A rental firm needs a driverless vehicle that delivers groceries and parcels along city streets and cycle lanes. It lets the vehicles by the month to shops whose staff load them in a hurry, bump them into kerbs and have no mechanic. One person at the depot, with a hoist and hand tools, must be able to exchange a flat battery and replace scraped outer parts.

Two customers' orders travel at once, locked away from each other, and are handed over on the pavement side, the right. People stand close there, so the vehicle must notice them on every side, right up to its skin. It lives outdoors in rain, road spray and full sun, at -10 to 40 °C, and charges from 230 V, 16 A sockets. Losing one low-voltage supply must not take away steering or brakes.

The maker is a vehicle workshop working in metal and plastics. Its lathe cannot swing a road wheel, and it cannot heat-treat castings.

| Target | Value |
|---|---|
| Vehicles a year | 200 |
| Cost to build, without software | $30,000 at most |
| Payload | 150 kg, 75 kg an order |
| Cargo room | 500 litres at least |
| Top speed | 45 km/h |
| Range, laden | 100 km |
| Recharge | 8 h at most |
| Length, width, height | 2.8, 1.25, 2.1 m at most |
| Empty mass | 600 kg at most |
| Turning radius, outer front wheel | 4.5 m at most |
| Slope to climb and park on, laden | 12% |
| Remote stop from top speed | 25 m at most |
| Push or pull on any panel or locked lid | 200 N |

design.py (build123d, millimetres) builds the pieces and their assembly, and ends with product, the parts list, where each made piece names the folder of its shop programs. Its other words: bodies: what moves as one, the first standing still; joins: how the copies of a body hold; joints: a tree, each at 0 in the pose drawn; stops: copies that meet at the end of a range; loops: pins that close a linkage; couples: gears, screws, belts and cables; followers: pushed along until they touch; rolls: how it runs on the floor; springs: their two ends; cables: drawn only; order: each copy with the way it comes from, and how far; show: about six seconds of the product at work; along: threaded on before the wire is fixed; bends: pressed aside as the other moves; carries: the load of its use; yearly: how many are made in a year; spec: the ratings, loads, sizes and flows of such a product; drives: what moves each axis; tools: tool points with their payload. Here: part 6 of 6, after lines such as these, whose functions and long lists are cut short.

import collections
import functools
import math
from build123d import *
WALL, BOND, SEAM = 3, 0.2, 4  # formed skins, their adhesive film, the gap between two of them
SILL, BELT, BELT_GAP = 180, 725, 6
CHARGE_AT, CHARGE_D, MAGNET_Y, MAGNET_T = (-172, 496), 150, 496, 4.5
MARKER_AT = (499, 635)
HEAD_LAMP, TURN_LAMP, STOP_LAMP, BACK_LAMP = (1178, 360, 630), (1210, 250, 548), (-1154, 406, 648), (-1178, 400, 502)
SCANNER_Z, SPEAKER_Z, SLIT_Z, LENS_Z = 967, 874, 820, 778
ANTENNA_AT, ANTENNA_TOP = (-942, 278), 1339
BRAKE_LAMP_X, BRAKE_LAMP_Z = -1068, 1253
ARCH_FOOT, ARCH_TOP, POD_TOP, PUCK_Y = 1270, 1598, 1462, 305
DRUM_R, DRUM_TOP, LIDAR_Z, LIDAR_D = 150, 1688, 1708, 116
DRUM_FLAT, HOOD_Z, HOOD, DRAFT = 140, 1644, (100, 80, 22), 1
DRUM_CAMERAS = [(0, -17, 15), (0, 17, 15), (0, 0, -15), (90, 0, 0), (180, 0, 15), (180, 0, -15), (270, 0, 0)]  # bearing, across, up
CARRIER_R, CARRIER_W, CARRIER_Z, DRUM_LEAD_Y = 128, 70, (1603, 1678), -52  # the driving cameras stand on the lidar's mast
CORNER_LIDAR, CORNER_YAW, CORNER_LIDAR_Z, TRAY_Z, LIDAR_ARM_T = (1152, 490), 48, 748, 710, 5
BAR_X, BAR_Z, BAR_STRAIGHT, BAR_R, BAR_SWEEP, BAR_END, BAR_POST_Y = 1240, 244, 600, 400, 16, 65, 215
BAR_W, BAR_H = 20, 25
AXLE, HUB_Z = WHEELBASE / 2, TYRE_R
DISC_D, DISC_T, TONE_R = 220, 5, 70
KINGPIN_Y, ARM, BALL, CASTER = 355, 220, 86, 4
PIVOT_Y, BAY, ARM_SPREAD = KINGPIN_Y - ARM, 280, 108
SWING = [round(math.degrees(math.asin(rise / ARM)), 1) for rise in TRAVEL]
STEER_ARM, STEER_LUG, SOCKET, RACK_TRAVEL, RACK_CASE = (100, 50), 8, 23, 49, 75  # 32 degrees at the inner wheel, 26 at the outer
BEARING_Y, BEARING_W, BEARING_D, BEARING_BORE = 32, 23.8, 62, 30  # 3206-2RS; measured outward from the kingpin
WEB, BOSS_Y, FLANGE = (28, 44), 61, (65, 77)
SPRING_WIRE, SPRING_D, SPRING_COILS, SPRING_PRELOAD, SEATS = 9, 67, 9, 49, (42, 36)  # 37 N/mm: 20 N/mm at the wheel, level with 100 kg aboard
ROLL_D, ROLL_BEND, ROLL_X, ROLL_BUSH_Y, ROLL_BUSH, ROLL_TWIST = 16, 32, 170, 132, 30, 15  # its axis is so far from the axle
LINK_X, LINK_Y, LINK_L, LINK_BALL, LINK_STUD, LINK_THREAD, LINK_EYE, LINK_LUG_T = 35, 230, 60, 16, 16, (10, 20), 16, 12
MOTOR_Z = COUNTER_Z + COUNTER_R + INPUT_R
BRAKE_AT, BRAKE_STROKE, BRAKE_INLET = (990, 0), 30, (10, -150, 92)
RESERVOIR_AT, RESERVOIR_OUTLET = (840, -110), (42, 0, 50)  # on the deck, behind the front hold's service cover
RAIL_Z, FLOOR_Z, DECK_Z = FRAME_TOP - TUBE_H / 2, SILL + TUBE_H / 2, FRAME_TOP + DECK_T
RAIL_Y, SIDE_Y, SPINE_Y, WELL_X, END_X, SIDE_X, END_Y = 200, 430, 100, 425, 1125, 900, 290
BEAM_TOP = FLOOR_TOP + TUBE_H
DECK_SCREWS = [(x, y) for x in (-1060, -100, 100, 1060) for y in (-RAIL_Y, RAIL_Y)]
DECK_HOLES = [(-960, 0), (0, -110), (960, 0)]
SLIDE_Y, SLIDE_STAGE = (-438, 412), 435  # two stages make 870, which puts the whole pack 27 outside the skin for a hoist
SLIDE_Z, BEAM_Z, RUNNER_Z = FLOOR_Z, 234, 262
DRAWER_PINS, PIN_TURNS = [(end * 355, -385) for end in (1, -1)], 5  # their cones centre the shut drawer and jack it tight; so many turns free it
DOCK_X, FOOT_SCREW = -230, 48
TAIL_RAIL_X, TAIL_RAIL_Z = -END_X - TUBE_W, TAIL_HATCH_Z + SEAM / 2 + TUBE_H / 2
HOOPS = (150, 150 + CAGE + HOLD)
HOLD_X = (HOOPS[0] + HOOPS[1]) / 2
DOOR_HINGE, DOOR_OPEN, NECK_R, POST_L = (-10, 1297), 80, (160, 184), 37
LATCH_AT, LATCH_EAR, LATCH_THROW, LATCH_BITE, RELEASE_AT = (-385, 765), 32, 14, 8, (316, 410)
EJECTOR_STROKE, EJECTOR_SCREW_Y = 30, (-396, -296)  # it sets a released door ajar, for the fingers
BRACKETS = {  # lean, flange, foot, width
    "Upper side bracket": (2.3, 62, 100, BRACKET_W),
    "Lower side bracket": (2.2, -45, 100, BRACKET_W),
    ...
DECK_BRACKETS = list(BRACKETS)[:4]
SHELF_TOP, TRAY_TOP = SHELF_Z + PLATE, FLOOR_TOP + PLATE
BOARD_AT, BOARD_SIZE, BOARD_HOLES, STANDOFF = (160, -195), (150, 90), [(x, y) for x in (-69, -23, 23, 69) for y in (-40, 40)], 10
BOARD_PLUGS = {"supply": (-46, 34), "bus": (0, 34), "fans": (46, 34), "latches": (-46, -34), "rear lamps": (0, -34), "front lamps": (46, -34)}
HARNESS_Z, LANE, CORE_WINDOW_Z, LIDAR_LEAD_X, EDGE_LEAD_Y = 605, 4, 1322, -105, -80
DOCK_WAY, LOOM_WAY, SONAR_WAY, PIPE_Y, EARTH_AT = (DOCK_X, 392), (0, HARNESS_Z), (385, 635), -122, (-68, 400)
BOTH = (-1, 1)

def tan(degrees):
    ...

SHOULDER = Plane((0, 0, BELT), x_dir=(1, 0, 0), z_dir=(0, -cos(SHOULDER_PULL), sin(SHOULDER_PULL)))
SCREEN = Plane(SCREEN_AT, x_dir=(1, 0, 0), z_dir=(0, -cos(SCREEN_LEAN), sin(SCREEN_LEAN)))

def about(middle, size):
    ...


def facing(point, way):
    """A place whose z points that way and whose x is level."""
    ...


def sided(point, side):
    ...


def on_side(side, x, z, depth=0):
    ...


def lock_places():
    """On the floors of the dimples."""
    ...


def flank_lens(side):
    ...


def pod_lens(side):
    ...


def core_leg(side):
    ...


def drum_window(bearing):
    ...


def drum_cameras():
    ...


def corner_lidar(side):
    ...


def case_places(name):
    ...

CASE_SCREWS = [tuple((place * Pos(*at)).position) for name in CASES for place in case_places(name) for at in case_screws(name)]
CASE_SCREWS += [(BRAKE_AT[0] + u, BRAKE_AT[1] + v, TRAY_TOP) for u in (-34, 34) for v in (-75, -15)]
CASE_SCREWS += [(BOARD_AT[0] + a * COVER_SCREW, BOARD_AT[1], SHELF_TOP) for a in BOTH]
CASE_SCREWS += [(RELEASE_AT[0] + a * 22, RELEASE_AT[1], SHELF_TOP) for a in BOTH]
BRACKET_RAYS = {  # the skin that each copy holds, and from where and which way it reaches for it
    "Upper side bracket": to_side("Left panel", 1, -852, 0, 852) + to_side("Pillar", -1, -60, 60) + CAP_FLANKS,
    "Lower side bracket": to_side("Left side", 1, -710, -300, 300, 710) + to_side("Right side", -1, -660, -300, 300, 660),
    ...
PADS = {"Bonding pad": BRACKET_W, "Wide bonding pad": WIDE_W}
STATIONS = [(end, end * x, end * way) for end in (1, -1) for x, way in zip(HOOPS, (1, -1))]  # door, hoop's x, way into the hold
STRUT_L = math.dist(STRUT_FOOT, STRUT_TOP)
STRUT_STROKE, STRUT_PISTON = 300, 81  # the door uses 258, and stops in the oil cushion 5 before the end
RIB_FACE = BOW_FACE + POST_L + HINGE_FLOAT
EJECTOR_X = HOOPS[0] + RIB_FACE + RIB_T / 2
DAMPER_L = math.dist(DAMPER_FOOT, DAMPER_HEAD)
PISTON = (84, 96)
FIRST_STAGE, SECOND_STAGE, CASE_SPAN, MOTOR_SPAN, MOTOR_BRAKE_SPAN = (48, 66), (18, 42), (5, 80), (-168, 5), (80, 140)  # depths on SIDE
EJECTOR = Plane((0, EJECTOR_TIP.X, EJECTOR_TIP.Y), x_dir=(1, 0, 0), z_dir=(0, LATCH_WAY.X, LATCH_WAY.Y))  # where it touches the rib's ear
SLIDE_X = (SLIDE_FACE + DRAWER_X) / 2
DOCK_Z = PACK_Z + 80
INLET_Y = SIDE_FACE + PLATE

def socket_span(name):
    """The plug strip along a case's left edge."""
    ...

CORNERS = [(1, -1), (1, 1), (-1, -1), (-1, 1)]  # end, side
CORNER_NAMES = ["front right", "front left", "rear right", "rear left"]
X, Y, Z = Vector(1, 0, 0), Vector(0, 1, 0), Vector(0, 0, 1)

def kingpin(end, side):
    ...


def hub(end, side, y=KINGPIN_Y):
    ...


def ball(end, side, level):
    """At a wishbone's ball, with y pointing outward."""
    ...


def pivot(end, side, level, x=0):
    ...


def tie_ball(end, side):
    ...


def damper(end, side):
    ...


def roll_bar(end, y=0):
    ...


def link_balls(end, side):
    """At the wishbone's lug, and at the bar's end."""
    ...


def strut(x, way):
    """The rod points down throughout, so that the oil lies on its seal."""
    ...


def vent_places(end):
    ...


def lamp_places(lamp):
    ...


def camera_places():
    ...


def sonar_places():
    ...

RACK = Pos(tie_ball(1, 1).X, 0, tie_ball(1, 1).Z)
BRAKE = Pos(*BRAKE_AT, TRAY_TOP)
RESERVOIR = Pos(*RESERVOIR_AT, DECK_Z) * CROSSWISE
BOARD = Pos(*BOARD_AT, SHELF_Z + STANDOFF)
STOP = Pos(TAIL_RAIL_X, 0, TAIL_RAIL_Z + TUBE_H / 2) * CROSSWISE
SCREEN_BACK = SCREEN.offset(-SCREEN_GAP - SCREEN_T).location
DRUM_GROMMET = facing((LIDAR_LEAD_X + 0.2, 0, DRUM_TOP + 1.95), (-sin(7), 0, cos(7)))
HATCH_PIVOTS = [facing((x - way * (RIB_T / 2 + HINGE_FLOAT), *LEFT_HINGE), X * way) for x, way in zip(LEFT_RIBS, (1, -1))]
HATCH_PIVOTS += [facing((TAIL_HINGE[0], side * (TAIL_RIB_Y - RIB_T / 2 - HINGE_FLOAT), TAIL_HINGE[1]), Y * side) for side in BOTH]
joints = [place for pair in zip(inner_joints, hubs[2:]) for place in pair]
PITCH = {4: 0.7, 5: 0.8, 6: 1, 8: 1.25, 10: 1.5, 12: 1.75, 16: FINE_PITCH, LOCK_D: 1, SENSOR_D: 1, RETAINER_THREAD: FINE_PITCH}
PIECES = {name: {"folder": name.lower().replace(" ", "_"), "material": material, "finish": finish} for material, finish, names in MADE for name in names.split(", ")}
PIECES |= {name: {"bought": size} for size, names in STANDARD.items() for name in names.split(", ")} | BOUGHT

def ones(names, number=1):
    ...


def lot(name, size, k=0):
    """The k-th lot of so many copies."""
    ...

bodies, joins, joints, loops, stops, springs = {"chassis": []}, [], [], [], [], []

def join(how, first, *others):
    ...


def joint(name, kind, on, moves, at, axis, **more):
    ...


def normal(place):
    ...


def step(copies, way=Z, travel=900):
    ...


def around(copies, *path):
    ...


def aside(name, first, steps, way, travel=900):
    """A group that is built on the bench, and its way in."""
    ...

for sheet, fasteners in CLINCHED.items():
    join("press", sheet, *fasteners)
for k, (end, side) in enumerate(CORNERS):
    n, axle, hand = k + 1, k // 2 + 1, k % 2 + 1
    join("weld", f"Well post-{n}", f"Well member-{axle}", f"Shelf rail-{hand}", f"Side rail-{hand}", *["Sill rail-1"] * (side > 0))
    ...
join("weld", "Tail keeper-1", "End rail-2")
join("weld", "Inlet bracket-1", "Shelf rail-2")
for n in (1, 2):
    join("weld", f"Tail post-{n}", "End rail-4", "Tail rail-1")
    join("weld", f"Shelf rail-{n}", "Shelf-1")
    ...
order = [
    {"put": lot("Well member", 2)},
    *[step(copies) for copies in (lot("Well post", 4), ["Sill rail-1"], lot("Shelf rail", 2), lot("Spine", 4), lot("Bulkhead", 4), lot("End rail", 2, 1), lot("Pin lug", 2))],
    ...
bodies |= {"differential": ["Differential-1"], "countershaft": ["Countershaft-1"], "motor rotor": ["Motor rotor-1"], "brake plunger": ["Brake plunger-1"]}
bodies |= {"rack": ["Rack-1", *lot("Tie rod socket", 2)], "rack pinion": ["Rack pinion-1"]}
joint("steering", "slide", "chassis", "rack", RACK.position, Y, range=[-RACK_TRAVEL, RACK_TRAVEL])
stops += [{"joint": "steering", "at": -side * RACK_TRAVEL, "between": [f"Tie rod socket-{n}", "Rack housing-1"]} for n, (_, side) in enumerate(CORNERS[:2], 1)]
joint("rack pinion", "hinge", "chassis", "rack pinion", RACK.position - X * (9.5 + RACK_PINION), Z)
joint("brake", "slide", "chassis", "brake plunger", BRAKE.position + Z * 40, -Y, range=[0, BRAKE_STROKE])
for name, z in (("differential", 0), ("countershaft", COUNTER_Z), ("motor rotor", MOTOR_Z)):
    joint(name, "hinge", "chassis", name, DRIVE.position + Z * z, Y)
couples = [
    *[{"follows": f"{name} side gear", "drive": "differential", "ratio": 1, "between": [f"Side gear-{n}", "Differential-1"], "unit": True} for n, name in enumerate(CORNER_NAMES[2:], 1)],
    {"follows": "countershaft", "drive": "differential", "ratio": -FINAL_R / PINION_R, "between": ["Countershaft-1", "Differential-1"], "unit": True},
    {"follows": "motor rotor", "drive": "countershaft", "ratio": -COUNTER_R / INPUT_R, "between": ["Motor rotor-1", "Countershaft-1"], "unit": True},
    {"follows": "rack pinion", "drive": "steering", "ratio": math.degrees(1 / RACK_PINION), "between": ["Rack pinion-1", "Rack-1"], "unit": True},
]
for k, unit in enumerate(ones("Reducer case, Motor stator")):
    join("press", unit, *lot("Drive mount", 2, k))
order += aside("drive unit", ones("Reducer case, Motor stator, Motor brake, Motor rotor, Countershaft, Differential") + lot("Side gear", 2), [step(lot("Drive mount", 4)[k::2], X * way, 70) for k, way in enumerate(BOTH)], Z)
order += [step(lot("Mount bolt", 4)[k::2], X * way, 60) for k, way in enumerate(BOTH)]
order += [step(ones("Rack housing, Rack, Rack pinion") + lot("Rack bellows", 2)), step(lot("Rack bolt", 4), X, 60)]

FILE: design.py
# ---- The four corners
for k, ((end, side), name) in enumerate(zip(CORNERS, CORNER_NAMES)):
    n, out, centre, up = k + 1, Y * side, kingpin(end, side).position, normal(kingpin(end, side))
    arm_groups = []
    for a, level, height in ((2 * k, -1, "lower"), (2 * k + 1, 1, "upper")):
        tube, cup, housing, clip, stud, shaft, spacer = ones("Pivot tube, Ball cup, Ball joint housing, Snap ring, Ball stud, Pivot shaft, Caster spacer", a + 1)
        legs, bushes, seat = lot("Wishbone leg", 2, a), lot("Pivot bush", 2, a), [f"Saddle-{n}", f"Clevis-{2 * n - 1}"] if level > 0 else [f"Link lug-{n}"]
        bodies[f"{name} {height} arm"] = [tube, cup, housing, clip, *legs, *bushes, *seat, *ones("Damper bolt, Damper nut" if level > 0 else "Drop link stud", 2 * n - 1)]
        for leg in legs:
            join("weld", leg, tube, cup, seat[0])
        join("weld", *seat)
        join("press", tube, *bushes)
        join("press", cup, housing)
        join("snap", clip, housing)
        steps = [step(legs, out), step(cup), *map(step, seat), step(bushes[0], -X), step(bushes[1], X), step(shaft, X), step(spacer, X * level), *map(step, lot("Pivot seat", 2, a), (-X, X)), step([housing, stud], Z * -level), step(clip, Z * level, 20)]
        arm_groups += aside(f"{name} {height} wishbone", [tube], steps, up * level)
    bodies[f"{name} upright"] = ones("Upright, Bearing outer ring, Circlip, Tie rod stud, Speed pickup", n) + lot("Ball stud", 2, k) + lot("Caliper bolt", 2, k)
    bodies[f"{name} upright"] += [caliper := f"Caliper-{n}" if end > 0 else f"Parking caliper-{n - 2}"]
    bodies[f"{name} wheel"] = ones("Hub, Bearing inner ring, Hub nut, Brake disc, Wheel, Tyre, Tyre valve, Wheel cap", n) + lot("Wheel bolt", 3, k)
    bodies[f"{name} wheel"] += (axle_parts := [f"Stub axle-{n}" if end > 0 else f"Outer joint bell-{n - 2}"])
    bodies |= {f"{name} tie rod": [f"Tie rod-{n}"], f"{name} damper": ones("Damper body, Spring", n), f"{name} damper rod": ones("Damper rod, Spring retainer", n)}
    join("press", *ones("Upright, Bearing outer ring", n))
    join("press", *ones("Hub, Bearing inner ring", n))
    join("press", *ones("Wheel, Tyre", n))
    join("snap", *ones("Wheel, Tyre valve, Wheel cap", n))
    join("snap", *ones("Circlip, Upright", n))

    strut_at = damper(end, side)
    joint(f"{name} suspension", "hinge", "chassis", f"{name} lower arm", pivot(end, side, -1), X * side, range=SWING)
    joint(f"{name} kingpin", "ball", f"{name} lower arm", f"{name} upright", ball(end, side, -1).position, up)
    joint(f"{name} wheel", "hinge", f"{name} upright", f"{name} wheel", centre + out * (BEARING_Y + BEARING_W / 2), Y)
    joint(f"{name} upper pivot", "hinge", "chassis", f"{name} upper arm", pivot(end, side, 1), X * side)
    joint(f"{name} tie rod", "ball", "rack" if end > 0 else "chassis", f"{name} tie rod", tie_ball(end, side) - out * ARM, out)
    joint(f"{name} damper eye", "hinge", f"{name} upper arm", f"{name} damper", strut_at.position, X)
    joint(f"{name} damper", "slide", f"{name} damper", f"{name} damper rod", (strut_at * Pos(0, 0, PISTON[1])).position, normal(strut_at))
    loops += [
        {"between": [f"{name} upper arm", f"{name} upright"], "type": "ball", "at": ball(end, side, 1).position, "axis": up},
        {"between": [f"{name} tie rod", f"{name} upright"], "type": "ball", "at": tie_ball(end, side), "axis": up},
        {"between": [f"{name} damper rod", "chassis"], "at": (strut_at * Pos(0, 0, DAMPER_L)).position, "axis": X},
    ]
    stops += [{"joint": f"{name} suspension", "at": swing, "between": ones("Damper rod, Damper body", n)} for swing in SWING]
    springs.append({"copy": f"Spring-{n}", "from": [f"{name} damper", (strut_at * Pos(0, 0, SEATS[0])).position], "to": [f"{name} damper rod", (strut_at * Pos(0, 0, DAMPER_L - SEATS[1])).position]})

    (link_foot, link_head), link_studs = link_balls(end, side), lot("Drop link stud", 2, k)
    bodies |= {f"{name} drop link": [f"Drop link-{n}"], f"{name} bar end": [link_studs[1], f"Drop link nut-{n}"]}
    joint(f"{name} drop link", "ball", f"{name} lower arm", f"{name} drop link", link_foot, (link_head - link_foot).normalized())
    joint(f"{name} bar end", "hinge", "chassis", f"{name} bar end", roll_bar(end, side * ROLL_BUSH_Y).position, Y, range=[-ROLL_TWIST, ROLL_TWIST], flexes=f"Roll bar-{k // 2 + 1}")
    loops.append({"between": [f"{name} drop link", f"{name} bar end"], "type": "ball", "at": link_head, "axis": out})

    if end < 0:
        inner, cages, boots = hub(end, side, PIVOT_Y), lot("Joint cage", 2, k - 2), lot("Joint boot", 2, k - 2)
        gear, bell_copy, shaft = ones("Side gear, Inner joint bell, Half shaft", n - 2)
        bodies |= {f"{name} side gear": [gear, bell_copy], f"{name} inner cage": cages[:1], f"{name} half shaft": [shaft, *boots], f"{name} outer cage": cages[1:]}
        join("press", gear, bell_copy)  # a sliding spline with a snap ring
        joint(f"{name} side gear", "hinge", "chassis", f"{name} side gear", hub(end, side, 50).position, Y)
        joint(f"{name} inner cage", "hinge", f"{name} side gear", f"{name} inner cage", inner.position, Plane(inner).x_dir)
        joint(f"{name} half shaft", "hinge", f"{name} inner cage", f"{name} half shaft", inner.position, Plane(inner).y_dir)
        joint(f"{name} outer cage", "hinge", f"{name} half shaft", f"{name} outer cage", centre, Plane(inner).y_dir)
        loops.append({"between": [f"{name} outer cage", f"{name} wheel"], "at": centre, "axis": Plane(inner).x_dir})
        axle_parts = [*axle_parts, bell_copy, shaft, *cages, *boots]

    order += aside(f"{name} corner", [f"Upright-{n}"], [
        step(ones("Bearing outer ring, Bearing inner ring", n), out), step(f"Circlip-{n}", out), step(f"Hub-{n}", out), step(f"Brake disc-{n}", out),
        step(caliper, up.cross(Y)), step([*lot("Caliper bolt", 2, k), f"Speed pickup-{n}"], -out), step(axle_parts, -out), step(f"Hub nut-{n}", out),
        step(ones("Tie rod, Tie rod stud, Tie rod socket", n), up), *arm_groups,
    ], out)
    order += [step(copy, X * way, 60) for copy, way in zip(lot("Camber plate", 2, k), BOTH)]
    order += [step(lot("Pivot bolt", 4, k)[i::2], X * way, 60) for i, way in enumerate(BOTH)]
    order += [around(lot("Pivot shim", 2, k), Z * 40, out * 300)]
    order += aside(f"{name} coil-over", ones("Damper body, Damper rod", n), [step(f"Spring-{n}", normal(strut_at)), step(f"Spring retainer-{n}", normal(strut_at))], out)
    order += [step(lot("Damper bolt", 2, k), X, 70), step(lot("Damper nut", 2, k), -X, 40)]

# ---- Anti-roll bars
for k, (end, name) in enumerate(((1, "front"), (-1, "rear"))):
    bar, bushes = f"Roll bar-{k + 1}", lot("Roll bar bush", 2, k)
    join("glue", bar, *bushes)
    right, left = ([f"{name} {hand} bar end", link_balls(end, side)[1] - Y * side * LINK_STUD] for hand, side in zip(("right", "left"), BOTH))
    springs.append({"copy": bar, "from": right, "to": left})
    order += [{"group": f"{name} anti-roll bar", "steps": [{"put": [bar]}, {"put": bushes, "along": bar}]}, around([f"@{name} anti-roll bar"], X * -end * 150, Y * 900)]
    order += [step(lot("Roll bar strap", 2, k), X * -end, 50), step(lot("Strap bolt", 4, k), X * -end, 40)]
for k, (end, side) in enumerate(CORNERS):
    order.append(around([f"Drop link-{k + 1}", *lot("Drop link stud", 2, k)], Y * side * 28, Z * 10, X * -end * 200, Y * side * 400))
    order.append(around([f"Drop link nut-{k + 1}"], Y * -side * 15, Z * -25, X * -end * 200, Y * side * 400))

# ---- Electronics
join("snap", "Shelf-1", "Shelf grommet-1")
order += [step(ones("Shelf grommet, Earth lug"), Z, 40), step("Earth nut-1", Z, 40), step("Charge inlet-1", Y), step(lot("Inlet screw", 4), -Y, 40), step("Inlet seal-1", Y)]
order += [*[around(copies, Z * 40, Y * -600) for copies in (["Body board-1"], lot("Board screw", len(BOARD_HOLES)), ["Board cover-1"])], step(ones("Brake actuator, Brake plunger"))]
order += [step(ones("Vehicle controller, Navigation unit, Modem, Stop receiver, Sonar controller, Inverter, Reserve battery") + lot("Converter", 2))]
order += [around(["Charger-1"], Z * 20, Y * 30, Z * 600), step(ones("Distribution box, Fuse box, Main switch"), Y), step("Release pull-1", Y), step(ones("Computer, Stop relay"), -Y), step(lot("Small battery", 2), -Y)]
order += [around([f"Case screw-{n}"], Z * 122, Vector(-x / 4, -y), Z * 400) if z == SHELF_TOP else step(f"Case screw-{n}") for n, (x, y, z) in enumerate(CASE_SCREWS, 1)]
for k, (unit, way) in enumerate((("Battery dock-1", Y), ("Radar-1", X), ("Radar-2", -X), ("Stop button-1", -X))):
    order += [around([unit], Z * 10, way * 300), around(lot("Foot screw", 2, k), Z * 30, way * 300)]

# ---- Battery drawer and hatches
slides = [ones("Slide channel, Slide runner, Slide beam"), [*ones("Mirrored slide channel, Mirrored slide runner"), "Slide beam-2"]]
bodies["battery drawer"] = ones("Drawer, Slide runner, Mirrored slide runner, Traction battery, Battery hatch, Right sill trim, Lock barrel, Lock ring") + lot("Drawer screw", 6) + lot("Battery bolt", 4) + lot("Battery nut", 4) + lot("Pin seat", 2) + lot("Battery hatch rib", 2)
bodies |= {"front slide": ["Slide beam-1"], "rear slide": ["Slide beam-2"]}
join("weld", "Drawer-1", *lot("Battery nut", 4), *lot("Pin seat", 2))
bodies["left hatch"] = ones("Left hatch, Hatch sill trim") + ones("Lock barrel, Lock ring", 2) + ones("Aft hatch rib, Fore hatch rib")
bodies["tail hatch"] = ones("Tail hatch, Tail lock barrel") + ["Lock ring-3"] + lot("Tail hatch rib", 2)
UNLOCKED = {"battery drawer lock": 90}
for n, at in enumerate(DRAWER_PINS, 1):
    bodies[name := f"drawer pin {n}"] = [f"Drawer pin-{n}"]
    joint(name, "screw", "chassis", name, (*at, SILL), -Z, pitch=PITCH[10], range=[0, 360 * 14], comes_out=True)
    UNLOCKED[name] = 360 * PIN_TURNS
# The beams carry the drawer through its first stage, and it runs out on them through the second
FIRST_PULL = {"front slide": SLIDE_STAGE, "rear slide": SLIDE_STAGE}
joint("front slide", "slide", "chassis", "front slide", (SLIDE_X, 0, BEAM_Z), -Y, range=[0, SLIDE_STAGE], after=UNLOCKED)
joint("rear slide", "slide", "chassis", "rear slide", (-SLIDE_X, 0, BEAM_Z), -Y, range=[0, SLIDE_STAGE], after=UNLOCKED | {"front slide": SLIDE_STAGE})
joint("battery drawer", "slide", "front slide", "battery drawer", (SLIDE_X, 0, BEAM_Z), -Y, range=[0, SLIDE_STAGE], after=UNLOCKED | FIRST_PULL)
joint("left hatch", "hinge", "chassis", "left hatch", HATCH_PIVOTS[0].position, -X, range=[0, 80], after={"left hatch lock": 90}, holds_by="hand")
joint("tail hatch", "hinge", "chassis", "tail hatch", HATCH_PIVOTS[2].position, -Y, range=[0, 80], after={"tail hatch lock": 90}, holds_by="hand")
LOCKS = [ones("Lock barrel, Lock plug"), ones("Lock barrel, Lock plug", 2), ones("Tail lock barrel, Tail lock plug")]
for n, (name, place, lock) in enumerate(zip(("battery drawer", "left hatch", "tail hatch"), lock_places(), LOCKS), 1):
    bodies[f"{name} cam"] = lock[1:] + ones("Lock cam, Cam nut", n)
    joint(f"{name} lock", "hinge", name, f"{name} cam", place.position, normal(place), range=[0, 90], holds_by=lock)
for n in (1, 2):
    join("glue", f"Battery hatch rib-{n}", "Drawer-1", "Battery hatch-1")
    join("glue", f"Tail hatch rib-{n}", "Tail hatch-1")
order += aside("battery drawer", ["Drawer-1"], [
    step(lot("Pin seat", 2)), step(lot("Battery nut", 4), -Z), step(slides[0], X), step(slides[1], -X), step(lot("Drawer screw", 3), -X, 40), step(lot("Drawer screw", 3, 1), X, 40),
    step("Traction battery-1"), step(lot("Battery bolt", 4)),
], -Y)
order += [step(lot("Slide screw", 3), X, 60), step(lot("Slide screw", 3, 1), -X, 60), step(lot("Undertray nut", 6), -Z, 40), step("Undertray-1", -Z, 100), step(lot("Undertray bolt", 6) + lot("Drawer pin", 2), -Z, 40)]
order += [step(lot("Member plug", 3), X, 60), step(lot("Member plug", 3, 1), -X, 60)]


def hatch_group(k, name, ribs, *path):
    """A hatch with its ribs and lock, and its way in under the keeper."""
    out = normal(lock_places()[k])
    steps = [{"put": [f"{name.capitalize()}-1"]}, step(ribs, -out), step(LOCKS[k], out), *[step(copy, -out, 100) for copy in ones("Lock ring, Lock cam, Cam nut", k + 1)]]
    return [{"group": name, "steps": steps}, around([f"@{name}"], *path)]


# ---- Deck, cage (TIG welded) and holds
BOWS, RIBS = ones("Front pillar bow, Front bow, Rear pillar bow, Rear bow"), ones("Front latch rib, Front door rib, Rear latch rib, Rear door rib")
for k in range(4):
    join("weld", f"Hoop-{k + 1}", *lot("Cage foot", 2, k), *lot("Hoop bar", 2, k), *lot("Cage rail", 2, k // 2), BOWS[k], f"Pivot post-{3 * k + 3}", *lot("Arch rail", 2) * (k % 2 == 0))
    join("weld", BOWS[k], *lot("Pivot post", 3, k)[:2])
    join("crimp", f"Rivet nut-{k + 1}", f"Arch rail-{k % 2 + 1}")
join("snap", "Deck-1", *lot("Deck grommet", 3))
join("glue", "Deck-1", *ones("Right deck seal, Left deck seal, Nose deck seal, Tail deck seal"), *lot("Hold seal", 2))
for n in (1, 2):
    join("weld", f"Screen lug-{n}", f"Hoop-{2 * n - 1}")
order += [step(["Wheel liner-1", "Mirrored wheel liner-2"], Y), step(["Wheel liner-2", "Mirrored wheel liner-1"], -Y), step(lot("Liner screw", 4), X, 40), step(lot("Liner screw", 4, 1), -X, 40)]
order += [around(lot("Liner top screw", 4)[k::2], Z * -20, Y * side * 300) for k, side in enumerate(BOTH)]
order += [step(lot("Liner end screw", 6, k), X * -end, 40) for k, end in enumerate((1, -1))]
order += [step(lot("Rail nut", 8) + lot("Arm nut", 4)), step("Deck-1"), step(lot("Deck screw", len(DECK_SCREWS)) + lot("Deck grommet", 3))]
order += [step("Right deck seal-1", -Y), step("Left deck seal-1", Y), step("Nose deck seal-1", X), step("Tail deck seal-1", -X), step("Brake reservoir-1"), step(lot("Reservoir screw", 2))]
BRACKET_COPIES = [copy for name in DECK_BRACKETS for copy in lot(name, len(BRACKET_RAYS[name]))]
BRACKET_SCREWS = lot("Bracket screw", len(BRACKET_COPIES))
order += [step(copies[:3] + copies[5:]) for copies in (BRACKET_COPIES, BRACKET_SCREWS)]  # the pillar's two wait for the latches
order += [step(lot("Lidar arm", 2)), step(lot("Arm bolt", 4))]
order += aside("cage", lot("Cage foot", 8), [step(lot("Hoop", 4)), around(lot("Hoop bar", 8), X * 50, Z * 600), step(lot("Cage rail", 4) + lot("Arch rail", 2)), step(BOWS), step(lot("Pivot post", 12) + lot("Rivet nut", 4)), step(lot("Screen lug", 2), -Y)], Z)
order += [around(lot("Cage bolt", 8)[k::2], Z * 80, Y * side * 300) for k, side in enumerate(BOTH)]
order += [step(lot("Front cap stay", 2), X), step(lot("Rear cap stay", 2), -X), step(lot("Stay screw", 4), Z, 40)]
order += [step(lot("Hold seal", 2), Y, 1000), step(lot("Hold liner", 2), Y, 1000), *[step(lot("Hold screw", 4, k), X * way, 40) for k, (_, _, way) in enumerate(STATIONS)]]
for k, (_, _, way) in enumerate(STATIONS):
    order += [around([f"Service cover-{k + 1}"], X * way * 100, Y * -900), step(lot("Service screw", 4, k), X * way, 40)]

# ---- Doors: the frames are hung first, and the skins bonded to them once the gaps can be set
LATCH_PAIRS = {  # one at each hoop
    "front latch": ones("Latch case, Latch bolt"), "front outer latch": ones("Mirrored latch case, Mirrored latch bolt"),
    "rear latch": ones("Mirrored latch case, Mirrored latch bolt", 2), "rear outer latch": ones("Latch case, Latch bolt", 2),
}
followers = []
for k, (end, name) in enumerate(((1, "front"), (-1, "rear"))):
    door, ribs, latches = f"{name} door", RIBS[2 * k:2 * k + 2], list(LATCH_PAIRS)[2 * k:2 * k + 2]
    door_skin, header, bead = (f"{door.capitalize()}{piece}-1" for piece in ("", " header", " bead"))
    bars, (wing, *ejector) = [*lot("Door bar", 2, k), header], ones("Door wing, Ejector case, Ejector plunger", k + 1)
    bodies |= {door: [door_skin, bead, wing, *ribs, *bars, *lot("Hinge bush", 2, k), *lot("Door screw", 8, k)[3::4]], f"{name} ejector": ejector[1:]}
    for rib, bush in zip(ribs, lot("Hinge bush", 2, k)):
        join("weld", rib, *bars)
        join("press", rib, bush)
    join("weld", ribs[1], wing)
    join("glue", bead, door_skin, wing, *ribs, *bars)
    order += [around(ejector, Z * 30, Y * -400), step(lot("Ejector screw", 2, k), Z, 40)]
    order += aside(f"{door} frame", bars, [step(ribs, -Y), step(wing, X * end), step(lot("Hinge bush", 2, k), X, 30)], -Y)
    for n, latch in enumerate(latches, 2 * k + 1):
        _, x, way = STATIONS[n - 1]
        place = strut(x, way)
        bodies |= {f"strut {n}": [f"Strut tube-{n}"], f"strut {n} rod": [f"Strut rod-{n}"], latch: LATCH_PAIRS[latch][1:]}
        joint(latch, "slide", "chassis", latch, (x - way * 10, *LATCH_AT), X * -way, range=[0, LATCH_THROW])
        joint(f"strut {n} foot", "hinge", "chassis", f"strut {n} rod", (place * Pos(0, 0, STRUT_L)).position, X)
        joint(f"strut {n}", "slide", f"strut {n} rod", f"strut {n}", (place * Pos(0, 0, STRUT_PISTON)).position, -normal(place))
        loops.append({"between": [f"strut {n}", door], "at": place.position, "axis": X})
        order += [around(ones("Strut tube, Strut rod", n), X * way * 60, Z * -60, Y * -600)]
        order += [around(copies, X * way * 60, Y * 30, Z * 700) for copies in ([f"Door buffer-{n}"], lot("Door screw", 4, n - 1))]
        order += [around(LATCH_PAIRS[latch], X * -way * 75, Z * 100, Y * 100, Z * 700), step(lot("Latch screw", 2, n - 1))]
    joint(door, "hinge", "chassis", door, (end * (HOOPS[0] + RIB_FACE), *DOOR_HINGE), -X, range=[0, DOOR_OPEN], after=dict.fromkeys(latches, LATCH_THROW), holds_by=ones("Strut tube, Strut rod", 2 * k + 1))
    joint(f"{name} ejector", "slide", "chassis", f"{name} ejector", EJECTOR.offset(-10).origin + X * end * EJECTOR_X, EJECTOR.z_dir, range=[0, EJECTOR_STROKE])
    followers.append({"joint": f"{name} ejector", "between": [ejector[1], ribs[0]], "toward": 1})
    stops.append({"joint": door, "at": DOOR_OPEN, "between": [ribs[0], f"Door buffer-{2 * k + 1}"]})
order += [around(copies[3:5], Z * 80, Y * -300) for copies in (BRACKET_COPIES, BRACKET_SCREWS)]

# ---- Skins: elastic polyurethane adhesive bonds them to screwed brackets, to the bows, to the lap strips and to each other. Lamps and sensors are screwed or snapped in
RIGHT_PULL = SHOULDER.z_dir
ROOF_BEADS = ones("Front pillar bead, Front bead, Rear pillar bead, Rear bead")
for pad, width in PADS.items():
    seats = [(f"{name}-{k}", ray) for name, rays in BRACKET_RAYS.items() if BRACKETS[name][3] == width for k, ray in enumerate(rays, 1)]
    for n, (copy, (skin_name, _, way)) in enumerate(seats, 1):
        join("glue", f"{pad}-{n}", copy, f"{skin_name}-1")
        order.append(step(f"{pad}-{n}", Vector(way), 200))
for bead, bow in zip(ROOF_BEADS, BOWS):
    join("glue", bead, bow, *ones("Roof, Eaves strip"))
join("glue", "Eaves strip-1", *ones("Roof, Left panel"))
join("glue", "Pillar strip-1", *ones("Roof, Pillar"))
join("glue", "Right side-1", *ones("Front side stay, Rear side stay, Belt seal, Battery hatch seal"))
join("glue", "Left side-1", *ones("Front side stay, Rear side stay", 2), *ones("Left sill trim, Belt seal, Left hatch seal"))
join("glue", "Charge inlet-1", "Inlet seal-1")
for stay, post in zip(lot("Front side stay", 2) + lot("Rear side stay", 2), lot("Well post", 4)):
    join("glue", stay, post)
for n, hand in enumerate(("Right", "Left", "Right"), 1):
    join("glue", f"Sill end-{n}", f"{hand} side-1")
join("glue", "Battery hatch-1", "Right sill trim-1")
join("glue", "Left hatch-1", *ones("Hatch sill trim, Aft hatch rib, Fore hatch rib"))
join("glue", "Charge cap-1", "Cap magnet-1")
join("magnet", "Cap magnet-1", "Charge inlet-1")
join("glue", "Nose fascia-1", *ones("Lamp mask, Front valance"))
join("snap", "Nose fascia-1", *lot("Sonar", 2, 2))
join("glue", "Tail fascia-1", "Rear valance-1")
join("snap", "Tail fascia-1", *lot("Sonar", 3, 2))
join("glue", "Pillar-1", *ROOF_BEADS[::2], *ones("Screen bezel, Scanner, Speaker, Lens boss"))
join("glue", "Screen gasket-1", "Touchscreen-1")
join("glue", "Front window-1", *ones("Front cap, Camera brow, Camera bezel"))
join("glue", "Rear cap-1", *ones("Rear window, Spoiler"), "Lens boss-2")
join("glue", "Spoiler-1", "Brake lamp-1")
join("snap", "Contact bar-1", "Safety edge-1")
for name in ("Front", "Rear"):
    join("glue", f"{name} door seal-1", *ones(f"Right side, Pillar, Roof, {name} cap"))
    join("glue", f"{name} cap strip-1", *ones(f"Left panel, Roof, {name} cap"))
for n, hand in enumerate(("Right", "Left"), 1):
    join("snap", f"{hand} side-1", f"Marker lamp-{n}", *lot("Sonar", 2, n - 1))
    join("glue", f"{hand} lamp housing-1", "Lamp mask-1", f"Aiming ring-{n}")
    join("glue", "Tail fascia-1", *ones(f"{hand} stop bezel, {hand} reverse bezel"))
    join("glue", f"{hand} arch piping-1", "Pillar-1" if n == 1 else "Roof-1")
    join("glue", f"{hand} reflector-1", "Rear valance-1")
    join("glue", f"{hand} flank pod-1", "Rear cap-1")
    join("glue", f"{hand} antenna pod-1", "Spoiler-1", f"Satellite antenna-{n}")
    join("glue", f"{hand} arch pod-1", "Arch cover-1", f"Radio antenna-{n}")
join("glue", "Arch cover-1", *ones("Pillar, Roof"))
join("glue", "Camera drum-1", "Drum floor-1", *lot("Hood pane", 4), *lot("Camera hood", 4))
join("glue", "Mast head-1", "Neck seal-1")
join("snap", "Camera drum-1", "Drum grommet-1")
join("snap", "Arch core-1", *lot("Core grommet", 2))
CAMERA_SEATS = ones("Right arch pod, Left arch pod, Right flank pod, Left flank pod") + lot("Lens boss", 2)[::-1] + ones("Front window, Camera brow, Lamp mask, Rear window")
for n, seat in enumerate(CAMERA_SEATS, 1):
    join("snap", f"Camera-{n}", seat)
join("weld", "Mast-1", *ones("Mast foot, Mast head, Camera carrier"))
join("crimp", "Mast foot-1", *lot("Mast nut", 2))

order += [step(ROOF_BEADS), step(ones("Front side stay, Rear side stay"), -Y), step(ones("Front side stay, Rear side stay", 2), Y)]
order += aside("right side", ["Right side-1"], [step("Battery hatch seal-1", Y)], -Y)
order += aside("left side", ["Left side-1"], [step("Left hatch seal-1", -Y), step("Left sill trim-1", Y)], Y) + [step("Cap magnet-1", Y), step("Charge cap-1", Y)]
order += hatch_group(0, "battery hatch", lot("Battery hatch rib", 2), Z * -19, Y * -300) + [step(["Right sill trim-1", *lot("Sill end", 3)[::2]], -Y)]
order += hatch_group(1, "left hatch", ones("Aft hatch rib, Fore hatch rib"), Z * -19, Y * 300) + [step(["Hatch sill trim-1", "Sill end-2"], Y)]
order += hatch_group(2, "tail hatch", lot("Tail hatch rib", 2), Z * -19, X * -300)
order += [around([f"Hatch screw-{n}"], normal(place) * 120, Z * -400) for n, place in enumerate(HATCH_PIVOTS, 1)]
order += [step(copies, X) for copies in ("Nose fascia-1", ones("Lamp mask, Front valance"), "Contact bar-1", lot("Bar screw", 2), "Safety edge-1")]
order += [step(ones(names), -X) for names in ("Tail fascia", "Rear valance", "Right reflector, Left reflector")]
for k, hand in enumerate(("Right", "Left")):  # in service the lamps' screws are reached from below, between liner and fascia
    steps = [step(f"Aiming ring-{k + 1}", X), step(ones("Head lamp, Turn lamp", k + 1), X), step(lot("Aiming screw", 3, k) + lot("Lamp screw", 3, k), -X)]
    order += aside(f"{hand.lower()} front lamps", [f"{hand} lamp housing-1"], steps, X)
    for name, first in (("stop", 2), ("reverse", 4)):
        out = normal(lamp_places(STOP_LAMP)[k])
        order += aside(f"{hand.lower()} {name} lamp", [f"{hand} {name} bezel-1"], [step(f"{name.capitalize()} lamp-{k + 1}", out), step(lot("Lamp screw", 3, first + k), -out)], out)
order += [{"group": "screen", "steps": [{"put": ["Touchscreen-1"]}, step("Screen gasket-1", SCREEN.z_dir), step("Screen carrier-1", -SCREEN.z_dir), step(lot("Screen screw", 4), -SCREEN.z_dir)]}]
order += [around(["@screen"], SCREEN.z_dir * -32, Z * 600), step(lot("Carrier screw", 4), -SCREEN.z_dir, 40)]
order += [around(ones("Front door seal, Rear door seal"), Y, Z * 20, RIGHT_PULL * 600), step("Belt seal-1", -X, 2400), step(ones("Eaves strip, Pillar strip, Front cap strip, Rear cap strip"))]
order += [step("Roof-1"), step("Left panel-1", Y)]
order += aside("pillar", ["Pillar-1"], [step("Screen bezel-1", SCREEN.z_dir), step(ones("Scanner, Speaker"), Y), step("Lens boss-1", -Y)], -Y)
order += [step("Front cap-1", X), step("Front window-1", X), step(ones("Camera brow, Camera bezel"), X), step("Rear cap-1", -X), step(["Rear window-1", "Lens boss-2"], -X)]
order += [step("Spoiler-1"), step("Brake lamp-1", -X), step(ones("Front door bead, Rear door bead"), RIGHT_PULL), step(ones("Front door, Rear door"), RIGHT_PULL)]
for n, (side, hand) in enumerate(zip(BOTH, ("Right", "Left")), 1):
    order += [step(f"{hand} flank pod-1", Y * side), *aside(f"{hand.lower()} antenna", [f"{hand} antenna pod-1"], [step(f"Satellite antenna-{n}", -Z)], Z)]

# ---- Sensors and wheels
order += aside("arch core", ["Arch core-1"], [step(f"Core grommet-{n}", normal(core_leg(side)), 20) for n, side in enumerate(BOTH, 1)], Z)
order += [step(lot("Core bolt", 4))]
order += [step(copies) for copies in ("Arch cover-1", ones("Right arch pod, Left arch pod"), lot("Radio antenna", 2))]
order += [step("Right arch piping-1", -Y), step("Left arch piping-1", Y)]
ON_CARRIER = [step(f"{name}-{n}", normal(place) * way, 40) for n, place in enumerate(drum_cameras(), 1) for name, way in (("Driving camera", 1), ("Camera nut", -1))]
order += aside("mast", ["Mast foot-1"], [
    step(lot("Mast nut", 2), -Z, 40), *map(step, ones("Mast, Camera carrier, Mast head, Neck seal")), step(ones("Top lidar, Top lidar window")), step(lot("Top lidar screw", 4), -Z, 40), *ON_CARRIER,
], Z)
order += [step(lot("Mast bolt", 2), -Z, 40)]
order += aside("camera drum", ["Camera drum-1"], [step("Drum floor-1", -Z), step("Drum grommet-1", normal(DRUM_GROMMET), 20)], Z)
order += [step(lot("Drum screw", 4), -Z, 90)]  # the drum is bedded on non-setting sealant, which is left out
order += [step(ones("Right lidar tray, Left lidar tray")), *[step(ones("Corner lidar, Corner lidar ring", n)) for n in (1, 2)], step(lot("Corner lidar screw", 6), -Z, 45)]
for name, places in (("Camera", camera_places()), *[(name, map(drum_window, range(0, 360, 90))) for name in ("Hood pane", "Camera hood")], ("Sonar", sonar_places()), ("Marker lamp", [on_side(side, *MARKER_AT) for side in BOTH])):
    order += [step(f"{name}-{n}", normal(place), 80) for n, place in enumerate(places, 1)]
for k, (corner, name) in enumerate(zip(CORNERS, CORNER_NAMES)):
    out = Y * corner[1]
    order += aside(f"{name} wheel", [f"Wheel-{k + 1}"], [step(f"Tyre valve-{k + 1}", -Plane(hub(*corner)).x_dir, 25), step(f"Tyre-{k + 1}", out)], out)
    order += [step([*lot("Wheel bolt", 3, k), f"Wheel cap-{k + 1}"], out, 120)]



cables, taken = [], collections.Counter()
ORANGE = "#f26a1b rubber"
RUNS = {
    **{(name, end): [(end * (WELL_X - 30), y, HARNESS_Z), (end * x, y, HARNESS_Z)] for end in BOTH for name, x, y in (("lamps", 1075, -95), ("sensors", 1040, -50), ("control", 940, 50))},
    **{("cap", end): [(end * (WELL_X - 30), y, HARNESS_Z), (x, y, HARNESS_Z), (x, y, 800)] for end, (x, y) in zip(BOTH, DECK_HOLES[::2])},
    "pillar": [(*DECK_HOLES[1], HARNESS_Z), (*DECK_HOLES[1], 770)],
}


def turn_of(key):
    taken[key] += 1
    return taken[key] - 1


def run(key, *further):
    """The next free lane of a loom."""
    i, j = divmod(turn_of(key), 5)
    return [Vector(p) + Vector(*[((k + 2) % 5 - 2) * LANE for k in (i, j, i + j)]) for p in (*RUNS[key], *further)]


def plug(name, k=0):
    """The next free way of a unit's plug strip, and the rise from it."""
    along, across, up = socket_span(name)
    column, row = divmod(turn_of((name, k)), 2)
    x, y, z = (case_places(name)[k] * Pos(along[0] + 6 + 12 * column, across[0] + 5 + 10 * row, up[1])).position
    return [(x, y, z), (x, y, HARNESS_Z - 25 + 10 * row + 5 * (column % 4))]


def board_plug(name):
    x, y, z = (BOARD * Pos(*BOARD_PLUGS[name], 1.6) * Pos(3 * (turn_of(name) % 4) - 3, 0, 0)).position
    return [(x, y, z), (x, y, HARNESS_Z - 45)]


def behind(place, depth, lead=35):
    """The lead into the back of a lamp or sensor."""
    return [(place * Pos(0, 0, -d)).position for d in (depth + lead, depth)]


def above(x, y, z, rise):
    return [(x, y, z + rise), (x, y, z)]


def cable(d, *corners, finish="black rubber", ends_on="chassis"):
    """Straight runs, bent at four diameters; the last two corners lie on the body named."""
    points = [Vector(p) for p in corners]
    legs = [b - a for a, b in zip(points, points[1:])]
    through = [["chassis", points[0], legs[0].normalized()]]
    for k, (point, a, b) in enumerate(zip(points[1:], legs, legs[1:]), 1):
        room = min(a.length * (0.9 if k == 1 else 0.48), b.length * (0.9 if k == len(legs) - 1 else 0.48))
        back = min(max((4 * d + 8) * tan(a.get_angle(b) / 2), 10), room)
        on = ends_on if k == len(legs) - 1 else "chassis"
        through += [[on, point - a.normalized() * back, a.normalized()], [on, point + b.normalized() * back, b.normalized()]]
    cables.append({"d": d, "finish": finish, "through": [*through, [ends_on, points[-1], legs[-1].normalized()]]})


def up_the_arch(side, *further):
    """From the deck through the window in that leg of the arch's core."""
    window, out = core_leg(side).position, normal(core_leg(side))
    return run("pillar", (*DECK_HOLES[1], 1130), window - out * 80, window + out * 30, *further)


def to_upright(end, side, x, y):
    """The free loop that hangs beside the damper, with slack for full droop on full lock."""
    at = (kingpin(end, side) * Pos(x, side * y, 0)).position
    return [(at.X, side * 150, 520), (at.X, side * 288, 520), (at.X, side * 236, 325), at - Y * side * 48, at]


# 72 V
for a in BOTH:
    cable(10, *plug("Distribution box"), *above(DOCK_X + 7 * a, DOCK_WAY[1], DOCK_Z + 25, 285), finish=ORANGE)
    cable(10, *plug("Distribution box"), (30 - WELL_X, 125 + 6 * a, HARNESS_Z), (-960, 125 + 6 * a, HARNESS_Z), *plug("Inverter")[::-1], finish=ORANGE)
for k in range(2):
    cable(8, *plug("Distribution box"), *plug("Converter", k)[::-1], finish=ORANGE)
cable(8, *plug("Distribution box"), *plug("Charger")[::-1], finish=ORANGE)
cable(9, *plug("Charger"), (CHARGE_AT[0], 386, HARNESS_Z), *[(CHARGE_AT[0], y, CHARGE_AT[1]) for y in (386, 436)], finish=ORANGE)
cable(4, *[(CHARGE_AT[0] + 22, y, CHARGE_AT[1]) for y in (INLET_Y, EARTH_AT[1])], *above(EARTH_AT[0] - 14, EARTH_AT[1], SHELF_TOP + 10, 63), finish="#8db600 rubber")
for name, z in zip(("Vehicle controller", "Stop relay"), about(CHARGE_AT[1], 12)):
    cable(4, *plug(name), (CHARGE_AT[0] - 22, 386, HARNESS_Z), *[(CHARGE_AT[0] - 22, y, z) for y in (386, INLET_Y)])
cable(4, *plug("Vehicle controller"), *plug("Charger")[::-1])
cable(6, *plug("Vehicle controller"), *run(("control", -1)), *plug("Inverter")[::-1])
for d, y, finish in ((9, 120, ORANGE), (9, 100, ORANGE), (9, 80, ORANGE), (5, 62, "black rubber")):
    foot, z = plug("Inverter")[0], HUB_Z + MOTOR_Z + 86
    cable(d, foot, (*foot[:2], z), (-AXLE - 90, y, z), (-AXLE - 40, y, z), finish=finish)

# 12 V, CAN and Ethernet
for k in range(2):
    cable(10, *plug("Converter", k), *plug("Fuse box")[::-1])
    cable(10, *plug("Small battery", k), *plug("Main switch")[::-1])
    cable(10, *plug("Main switch"), *plug("Fuse box")[::-1])
    cable(4, *plug("Fuse box"), *plug("Stop relay")[::-1])
    cable(6, *plug("Fuse box"), *plug("Vehicle controller")[::-1])

for d, source, y in ((9, "Fuse box", 100), (9, "Fuse box", 85), (5, "Vehicle controller", 70)):
    cable(d, *plug(source), (WELL_X - 30, y, HARNESS_Z), (680, y, HARNESS_Z), *above(RACK.position.X - y - 50, 50, RACK.position.Z + 113, 165))
    cable(d, *plug(source), (WELL_X - 30, y + 11, HARNESS_Z), *above(BRAKE_AT[0], y - 25, TRAY_TOP + 74, 308))
cable(9, *plug("Fuse box"), *plug("Computer")[::-1])
cable(4, *plug("Main switch"), *plug("Distribution box")[::-1])
for name in ("Modem", "Stop receiver", "Distribution box"):
    cable(4, *plug("Fuse box"), *plug(name)[::-1])
cable(6, *plug("Fuse box"), *board_plug("supply")[::-1])
cable(4, *plug("Vehicle controller"), *board_plug("bus")[::-1])
cable(5, *plug("Vehicle controller"), (-120, 392, HARNESS_Z + 20), *above(DOCK_X, 404, DOCK_Z + 25, 324))
for name in ("Distribution box", "Computer"):
    cable(5, *plug("Vehicle controller"), *plug(name)[::-1])
for name in ("Navigation unit", "Modem", "Sonar controller"):
    cable(5, *plug("Computer"), *plug(name)[::-1])

# Stops, wheel sensors and brakes
cable(5, *plug("Stop relay"), *run(("control", -1)), *above(TAIL_RAIL_X + 25, 0, STOP.position.Z + 71, 62))
for name in ("Stop receiver", "Vehicle controller", "Distribution box"):
    cable(4, *plug("Stop relay"), *plug(name)[::-1])
cable(4, *plug("Stop receiver"), *plug("Vehicle controller")[::-1])
cable(4, *plug("Stop relay"), *run(("control", -1)), *plug("Inverter")[::-1])
cable(4, *plug("Stop relay"), (WELL_X - 30, 72, HARNESS_Z), *above(BRAKE_AT[0], 36, TRAY_TOP + 74, 308))
cable(5, *plug("Stop relay"), (30 - WELL_X, -110, HARNESS_Z), *above(-AXLE, 18 - MOTOR_BRAKE_SPAN[1], HUB_Z + MOTOR_Z + 88, 50))
cable(4, *plug("Stop relay"), *run(("control", 1)), (1165, EDGE_LEAD_Y, 440), *behind(facing((BAR_X + BAR_W / 2, EDGE_LEAD_Y, BAR_Z), X), 0, 85))
feed, inlet = RESERVOIR.position + RESERVOIR_OUTLET, BRAKE.position + BRAKE_INLET
cable(9, feed, feed + X * 30, *[(DECK_HOLES[2][0], -20, z) for z in (feed.Z - 5, 560)], *above(*inlet, 80))
cable(3, *plug("Vehicle controller"), *run(("cap", 1)), (900, -60, DECK_Z + 170), *above(*RESERVOIR_AT, DECK_Z + 130, 40))
for (end, side), name in zip(CORNERS, CORNER_NAMES):
    for d, x, y in ((4, TONE_R, WEB[0] - 8), (6, -114, -20))[:1 + (end < 0)]:
        loop = to_upright(end, side, x, y)
        start = run(("control", end))[0]
        cable(d, *plug("Vehicle controller"), start, (loop[0][0], start.Y, start.Z), (loop[0][0], side * 170, 570), *loop[1:], ends_on=f"{name} upright")
    hose = to_upright(end, side, -98, WEB[1] - 10 if end > 0 else -20)
    outlet, lane = Vector(BRAKE_AT[0] - 20, -120 + 25 * end + 7 * side, TRAY_TOP + 40), PIPE_Y + 6 * end + 3 * side
    cable(4.75, outlet, outlet - X * 24, (outlet.X - 24, lane, HARNESS_Z), (hose[0][0], lane, HARNESS_Z), (hose[0][0], lane, 565), (hose[0][0], -40, 565), (hose[0][0], -40, 520), hose[0], finish="copper")
    cable(9, *hose, ends_on=f"{name} upright")

# The body board's outputs
for end, name, lamps in ((1, "front lamps", (HEAD_LAMP, TURN_LAMP)), (-1, "rear lamps", (STOP_LAMP, BACK_LAMP))):
    for place in (place for lamp in lamps for place in lamp_places(lamp)):
        lead = behind(place, 28, 22)
        cable(4, *board_plug(name), *run(("lamps", end)), (end * 1095, 0.85 * lead[0].Y, HARNESS_Z), *lead)
for k, (end, x, way) in enumerate(STATIONS):
    loom = ("cap", end) if k % 2 else "pillar"
    cable(4, *board_plug("latches"), *run(loom), *above(x - way * 42, LATCH_AT[0], LATCH_AT[1] + 16, 40))
    cable(4, *[(RELEASE_AT[0] + 6 * k - 9, RELEASE_AT[1] - back, SHELF_TOP + 20) for back in (20, 200)], (320, 170, HARNESS_Z), *run(loom), *above(x - way * 58, LATCH_AT[0], LATCH_AT[1] + 16, 40))  # Bowden release
cable(3, *board_plug("rear lamps"), *run(("cap", -1)), *behind(facing((BRAKE_LAMP_X, 0, BRAKE_LAMP_Z), -X), 0, 130))
for place in vent_places(1):
    cable(3, *board_plug("fans"), *behind(place * Pos(-52, 52), 39))

# Sonars and marker lamps
for k, place in enumerate(sonar_places() + [on_side(side, *MARKER_AT) for side in BOTH]):
    end, side = (int(math.copysign(1, v)) for v in tuple(place.position)[:2])
    source = plug("Sonar controller") if k < 9 else board_plug("front lamps")
    if abs(place.position.X) < AXLE:
        cable(3, *source, *[(end * x, side * SONAR_WAY[0], SONAR_WAY[1]) for x in (380, 460)], (place.position.X, side * 450, 645), *behind(place, 14, 5))
    else:
        cable(3, *source, *run(("sensors", end)), (end * 1100, 0.9 * place.position.Y, 560), *behind(place, 14, 22 if abs(place.position.Y) > 1 else 110))

# Cameras, lidars, radars, antennas and the customer's panel
INTO_DRUM = [(0, -150, 1562), (0, DRUM_LEAD_Y, 1566), (0, DRUM_LEAD_Y, 1640)]
CAMERAS = camera_places()
for (bearing, _, _), place in zip(DRUM_CAMERAS, drum_cameras()):
    cable(3, *plug("Computer"), *up_the_arch(-1, *INTO_DRUM), *[(56, y, HOOD_Z) for y in {0: (-50,), 90: (-50, 50)}.get(bearing, ())], *behind(place, 20, 28))
cable(7, *plug("Computer"), *up_the_arch(-1, *INTO_DRUM), (LIDAR_LEAD_X - 2, 0, 1640), (LIDAR_LEAD_X - 2, 0, LIDAR_Z + 12), (-LIDAR_D / 2, 0, LIDAR_Z + 12))
for side in BOTH:
    cable(3, *plug("Computer"), *up_the_arch(side), *behind(pod_lens(side), 20, 80))
    cable(3, *plug("Modem"), *up_the_arch(side), *above(0, side * (PUCK_Y - 40), POD_TOP, -45))
    cable(3, *plug("Computer"), *run(("cap", -1)), *behind(flank_lens(side), 20, 75))
    cable(3, *plug("Navigation unit"), *run(("cap", -1)), *above(*sided(ANTENNA_AT, side), ANTENNA_TOP - WALL - 12, -150))
    cable(5, *plug("Computer"), *run(("cap", 1)), *[(corner_lidar(side) * Pos(x, 0, z)).position for x, z in ((-170, 760), (-112, BELT), (-17, BELT), (-17, CORNER_LIDAR_Z))])
cable(3, *plug("Stop receiver"), *up_the_arch(1), *above(5, PUCK_Y - 40, POD_TOP, -45))
for place in CAMERAS[-4:-2]:
    cable(3, *plug("Computer"), *run(("cap", 1)), *behind(place, 20))
cable(3, *plug("Computer"), *run(("sensors", 1)), *behind(CAMERAS[-2], 20))
for place in (CAMERAS[-6], CAMERAS[-1]):
    cable(3, *plug("Computer"), *run(("cap", -1)), *behind(place, 20))
for end in BOTH:
    cable(4, *plug("Computer"), *run(("sensors", end)), (end * 1090, -28, 440), *above(end * END_X, -28, BEAM_TOP + 92, 35))
for d, place, depth in ((3, CAMERAS[-5], 20), (4, on_side(-1, 0, SPEAKER_Z), 45), (4, on_side(-1, 0, SCANNER_Z), 30), (4, SCREEN_BACK, 0)):
    cable(d, *plug("Computer"), *run("pillar"), *behind(place, depth))

# The reserve battery's charging lead, and its leads to the stop relay and the brake actuator
cable(4, *plug("Fuse box"), *plug("Reserve battery")[::-1])
cable(4, *plug("Reserve battery"), *plug("Stop relay")[::-1])
cable(9, *plug("Reserve battery"), (WELL_X - 30, 60, HARNESS_Z), *above(BRAKE_AT[0], 20, TRAY_TOP + 74, 308))

product = {
    "name": "Driverless street delivery vehicle",
    "yearly": 200,
    "pieces": PIECES,
    "bodies": bodies,
    "joins": joins,
    "joints": joints,
    "loops": loops,
    "stops": stops,
    "couples": couples,
    "followers": followers,
    "springs": springs,
    "bends": [ones("Rack bellows, Tie rod socket", n) for n in (1, 2)],
    "rolls": {"along": X, "wheels": [[f"{name} wheel", f"Tyre-{n}"] for n, name in enumerate(CORNER_NAMES, 1)], "driven_by": "rear left wheel"},  # both rear wheels drive
    "drives": [
        {"joint": "differential", "by": ones("Motor stator, Motor rotor"), "rated": 160, "peak": 500, "speed": 2510, "brake": True},
        {"joint": "steering", "by": ones("Rack housing, Rack"), "rated": 3500, "peak": 5000, "speed": 55},
        {"joint": "brake", "by": ones("Brake actuator, Brake plunger"), "rated": 1200, "peak": 2600, "speed": 150},
        *[{"joint": name, "by": pair, "rated": 40, "peak": 70, "speed": 40} for name, pair in LATCH_PAIRS.items()],
    ],
    "tools": [{"on": "Deck-1", "at": [end * HOLD_X, 0, DECK_Z], "payload_kg": 75} for end in BOTH],
    "carries": [{"on": ["Deck-1"], "newtons": 1470}],
    # 72 V rail: traction battery, 70 A and 200 A peak, through dock and distribution box to the inverter (200 A fuse, precharge,
    #   main contactor, 2 x 25 mm2), each converter (20 A fuse, 2 x 4 mm2) and the charger (25 A, 32 A fuse, 2 x 4 mm2).
    # Mains, 230 V 9 A, only from the inlet to the isolated charger; the inlet's earth has its own stud on the chassis. A plug in the
    #   inlet, live or not, or its cap off, holds the inverter's enable open at the stop relay. The battery management sets the
    #   charging current over CAN; under 5 degrees it first sends the current through the pack's heater alone.
    # 12 V rail A: converter 1 with small battery 1, 60 A: steering 30 A (2 x 6 mm2), body board 9 A (15 A fuse, 2 x 1.5 mm2).
    # 12 V rail B: converter 2 with small battery 2, 60 A: service brake 21 A, computer with all its sensors 30 A (2 x 6 mm2 each),
    #   modem and stop receiver (3 A fuses).
    # Steering, service brake, stop relay and vehicle controller (with both parking brakes 11 A) each have a fused lead from either
    #   rail, and change over by themselves: one rail with its battery steers and brakes to a halt.
    # Reserve battery, charged from rail A: once both rails are dead it feeds the service brake (2 x 6 mm2), the stop relay with the
    #   motor brake's coil and, through the relay's lead, the vehicle controller, which opens the stop chain: 25 A for 10 s.
    # The main switch parts both small batteries and drops every 72 V contactor. Without 72 V the fuse box sheds the computer once
    #   the vehicle stands; hazard lamps and modem then last five hours, and each rail cuts off at 11.5 V.
    # Drive motor: inverter, three phase leads of 25 mm2 and the resolver lead. Steering and brake actuators: their own drivers
    #   and position sensors, and a CAN lead each. Parking motors, wheel speed sensors, brake fluid level, battery
    #   management: vehicle controller.
    # Stop chain, hard-wired to the stop relay: stop button, stop receiver, safety edge and the vehicle controller's watchdog in
    #   series. Open, it drops the inverter's enable and the brake actuator's stop input at once: all four wheels brake with 0.4 g,
    #   and the steering stays live. The motor brake's coil (3 A) and the main contactor drop only under 5 km/h, or after 8 s.
    #   A lost radio link does not open the chain: it is reported to the vehicle controller, and the vehicle pulls over.
    # Latches with their switches, lamps and fans: body board. Cameras (coaxial), lidars, radars, screen, scanner,
    #   loudspeaker: computer. Sonars: sonar controller. Antennas: navigation unit, modem, stop receiver. Every lead has its return core.
    # The stop button behind the tail hatch is for service; on the road the safety edge and the remote stop halt the vehicle.
    # Plugs, clips and the putty that packs each grommet round its leads are left out
    "cables": cables,
    "order": order,
    "show": [
        {"move": {"differential": 180, "rear left suspension": 1, "rear right suspension": 1}, "seconds": 1.5},
        {"move": {"steering": RACK_TRAVEL, "front left suspension": 2, "front right suspension": 0}, "seconds": 0.7},
        {"move": {**{f"{name} suspension": 0 for name in CORNER_NAMES}, "steering": 0, "brake": BRAKE_STROKE, **dict.fromkeys(LATCH_PAIRS, LATCH_THROW)}, "seconds": 0.7},
        {"move": {"front door": DOOR_OPEN, "rear door": DOOR_OPEN, **UNLOCKED}, "seconds": 1.5},
        {"move": {**FIRST_PULL, "battery drawer": SLIDE_STAGE}, "seconds": 1},
        {"move": {"front door": 0, "rear door": 0, "front slide": 0, "rear slide": 0, "battery drawer": 0}, "seconds": 1.5},
    ],
    "spec": {"size": [2490, None, 1825], "grams": 500000, "volts": 72, "watts": 5000},
}
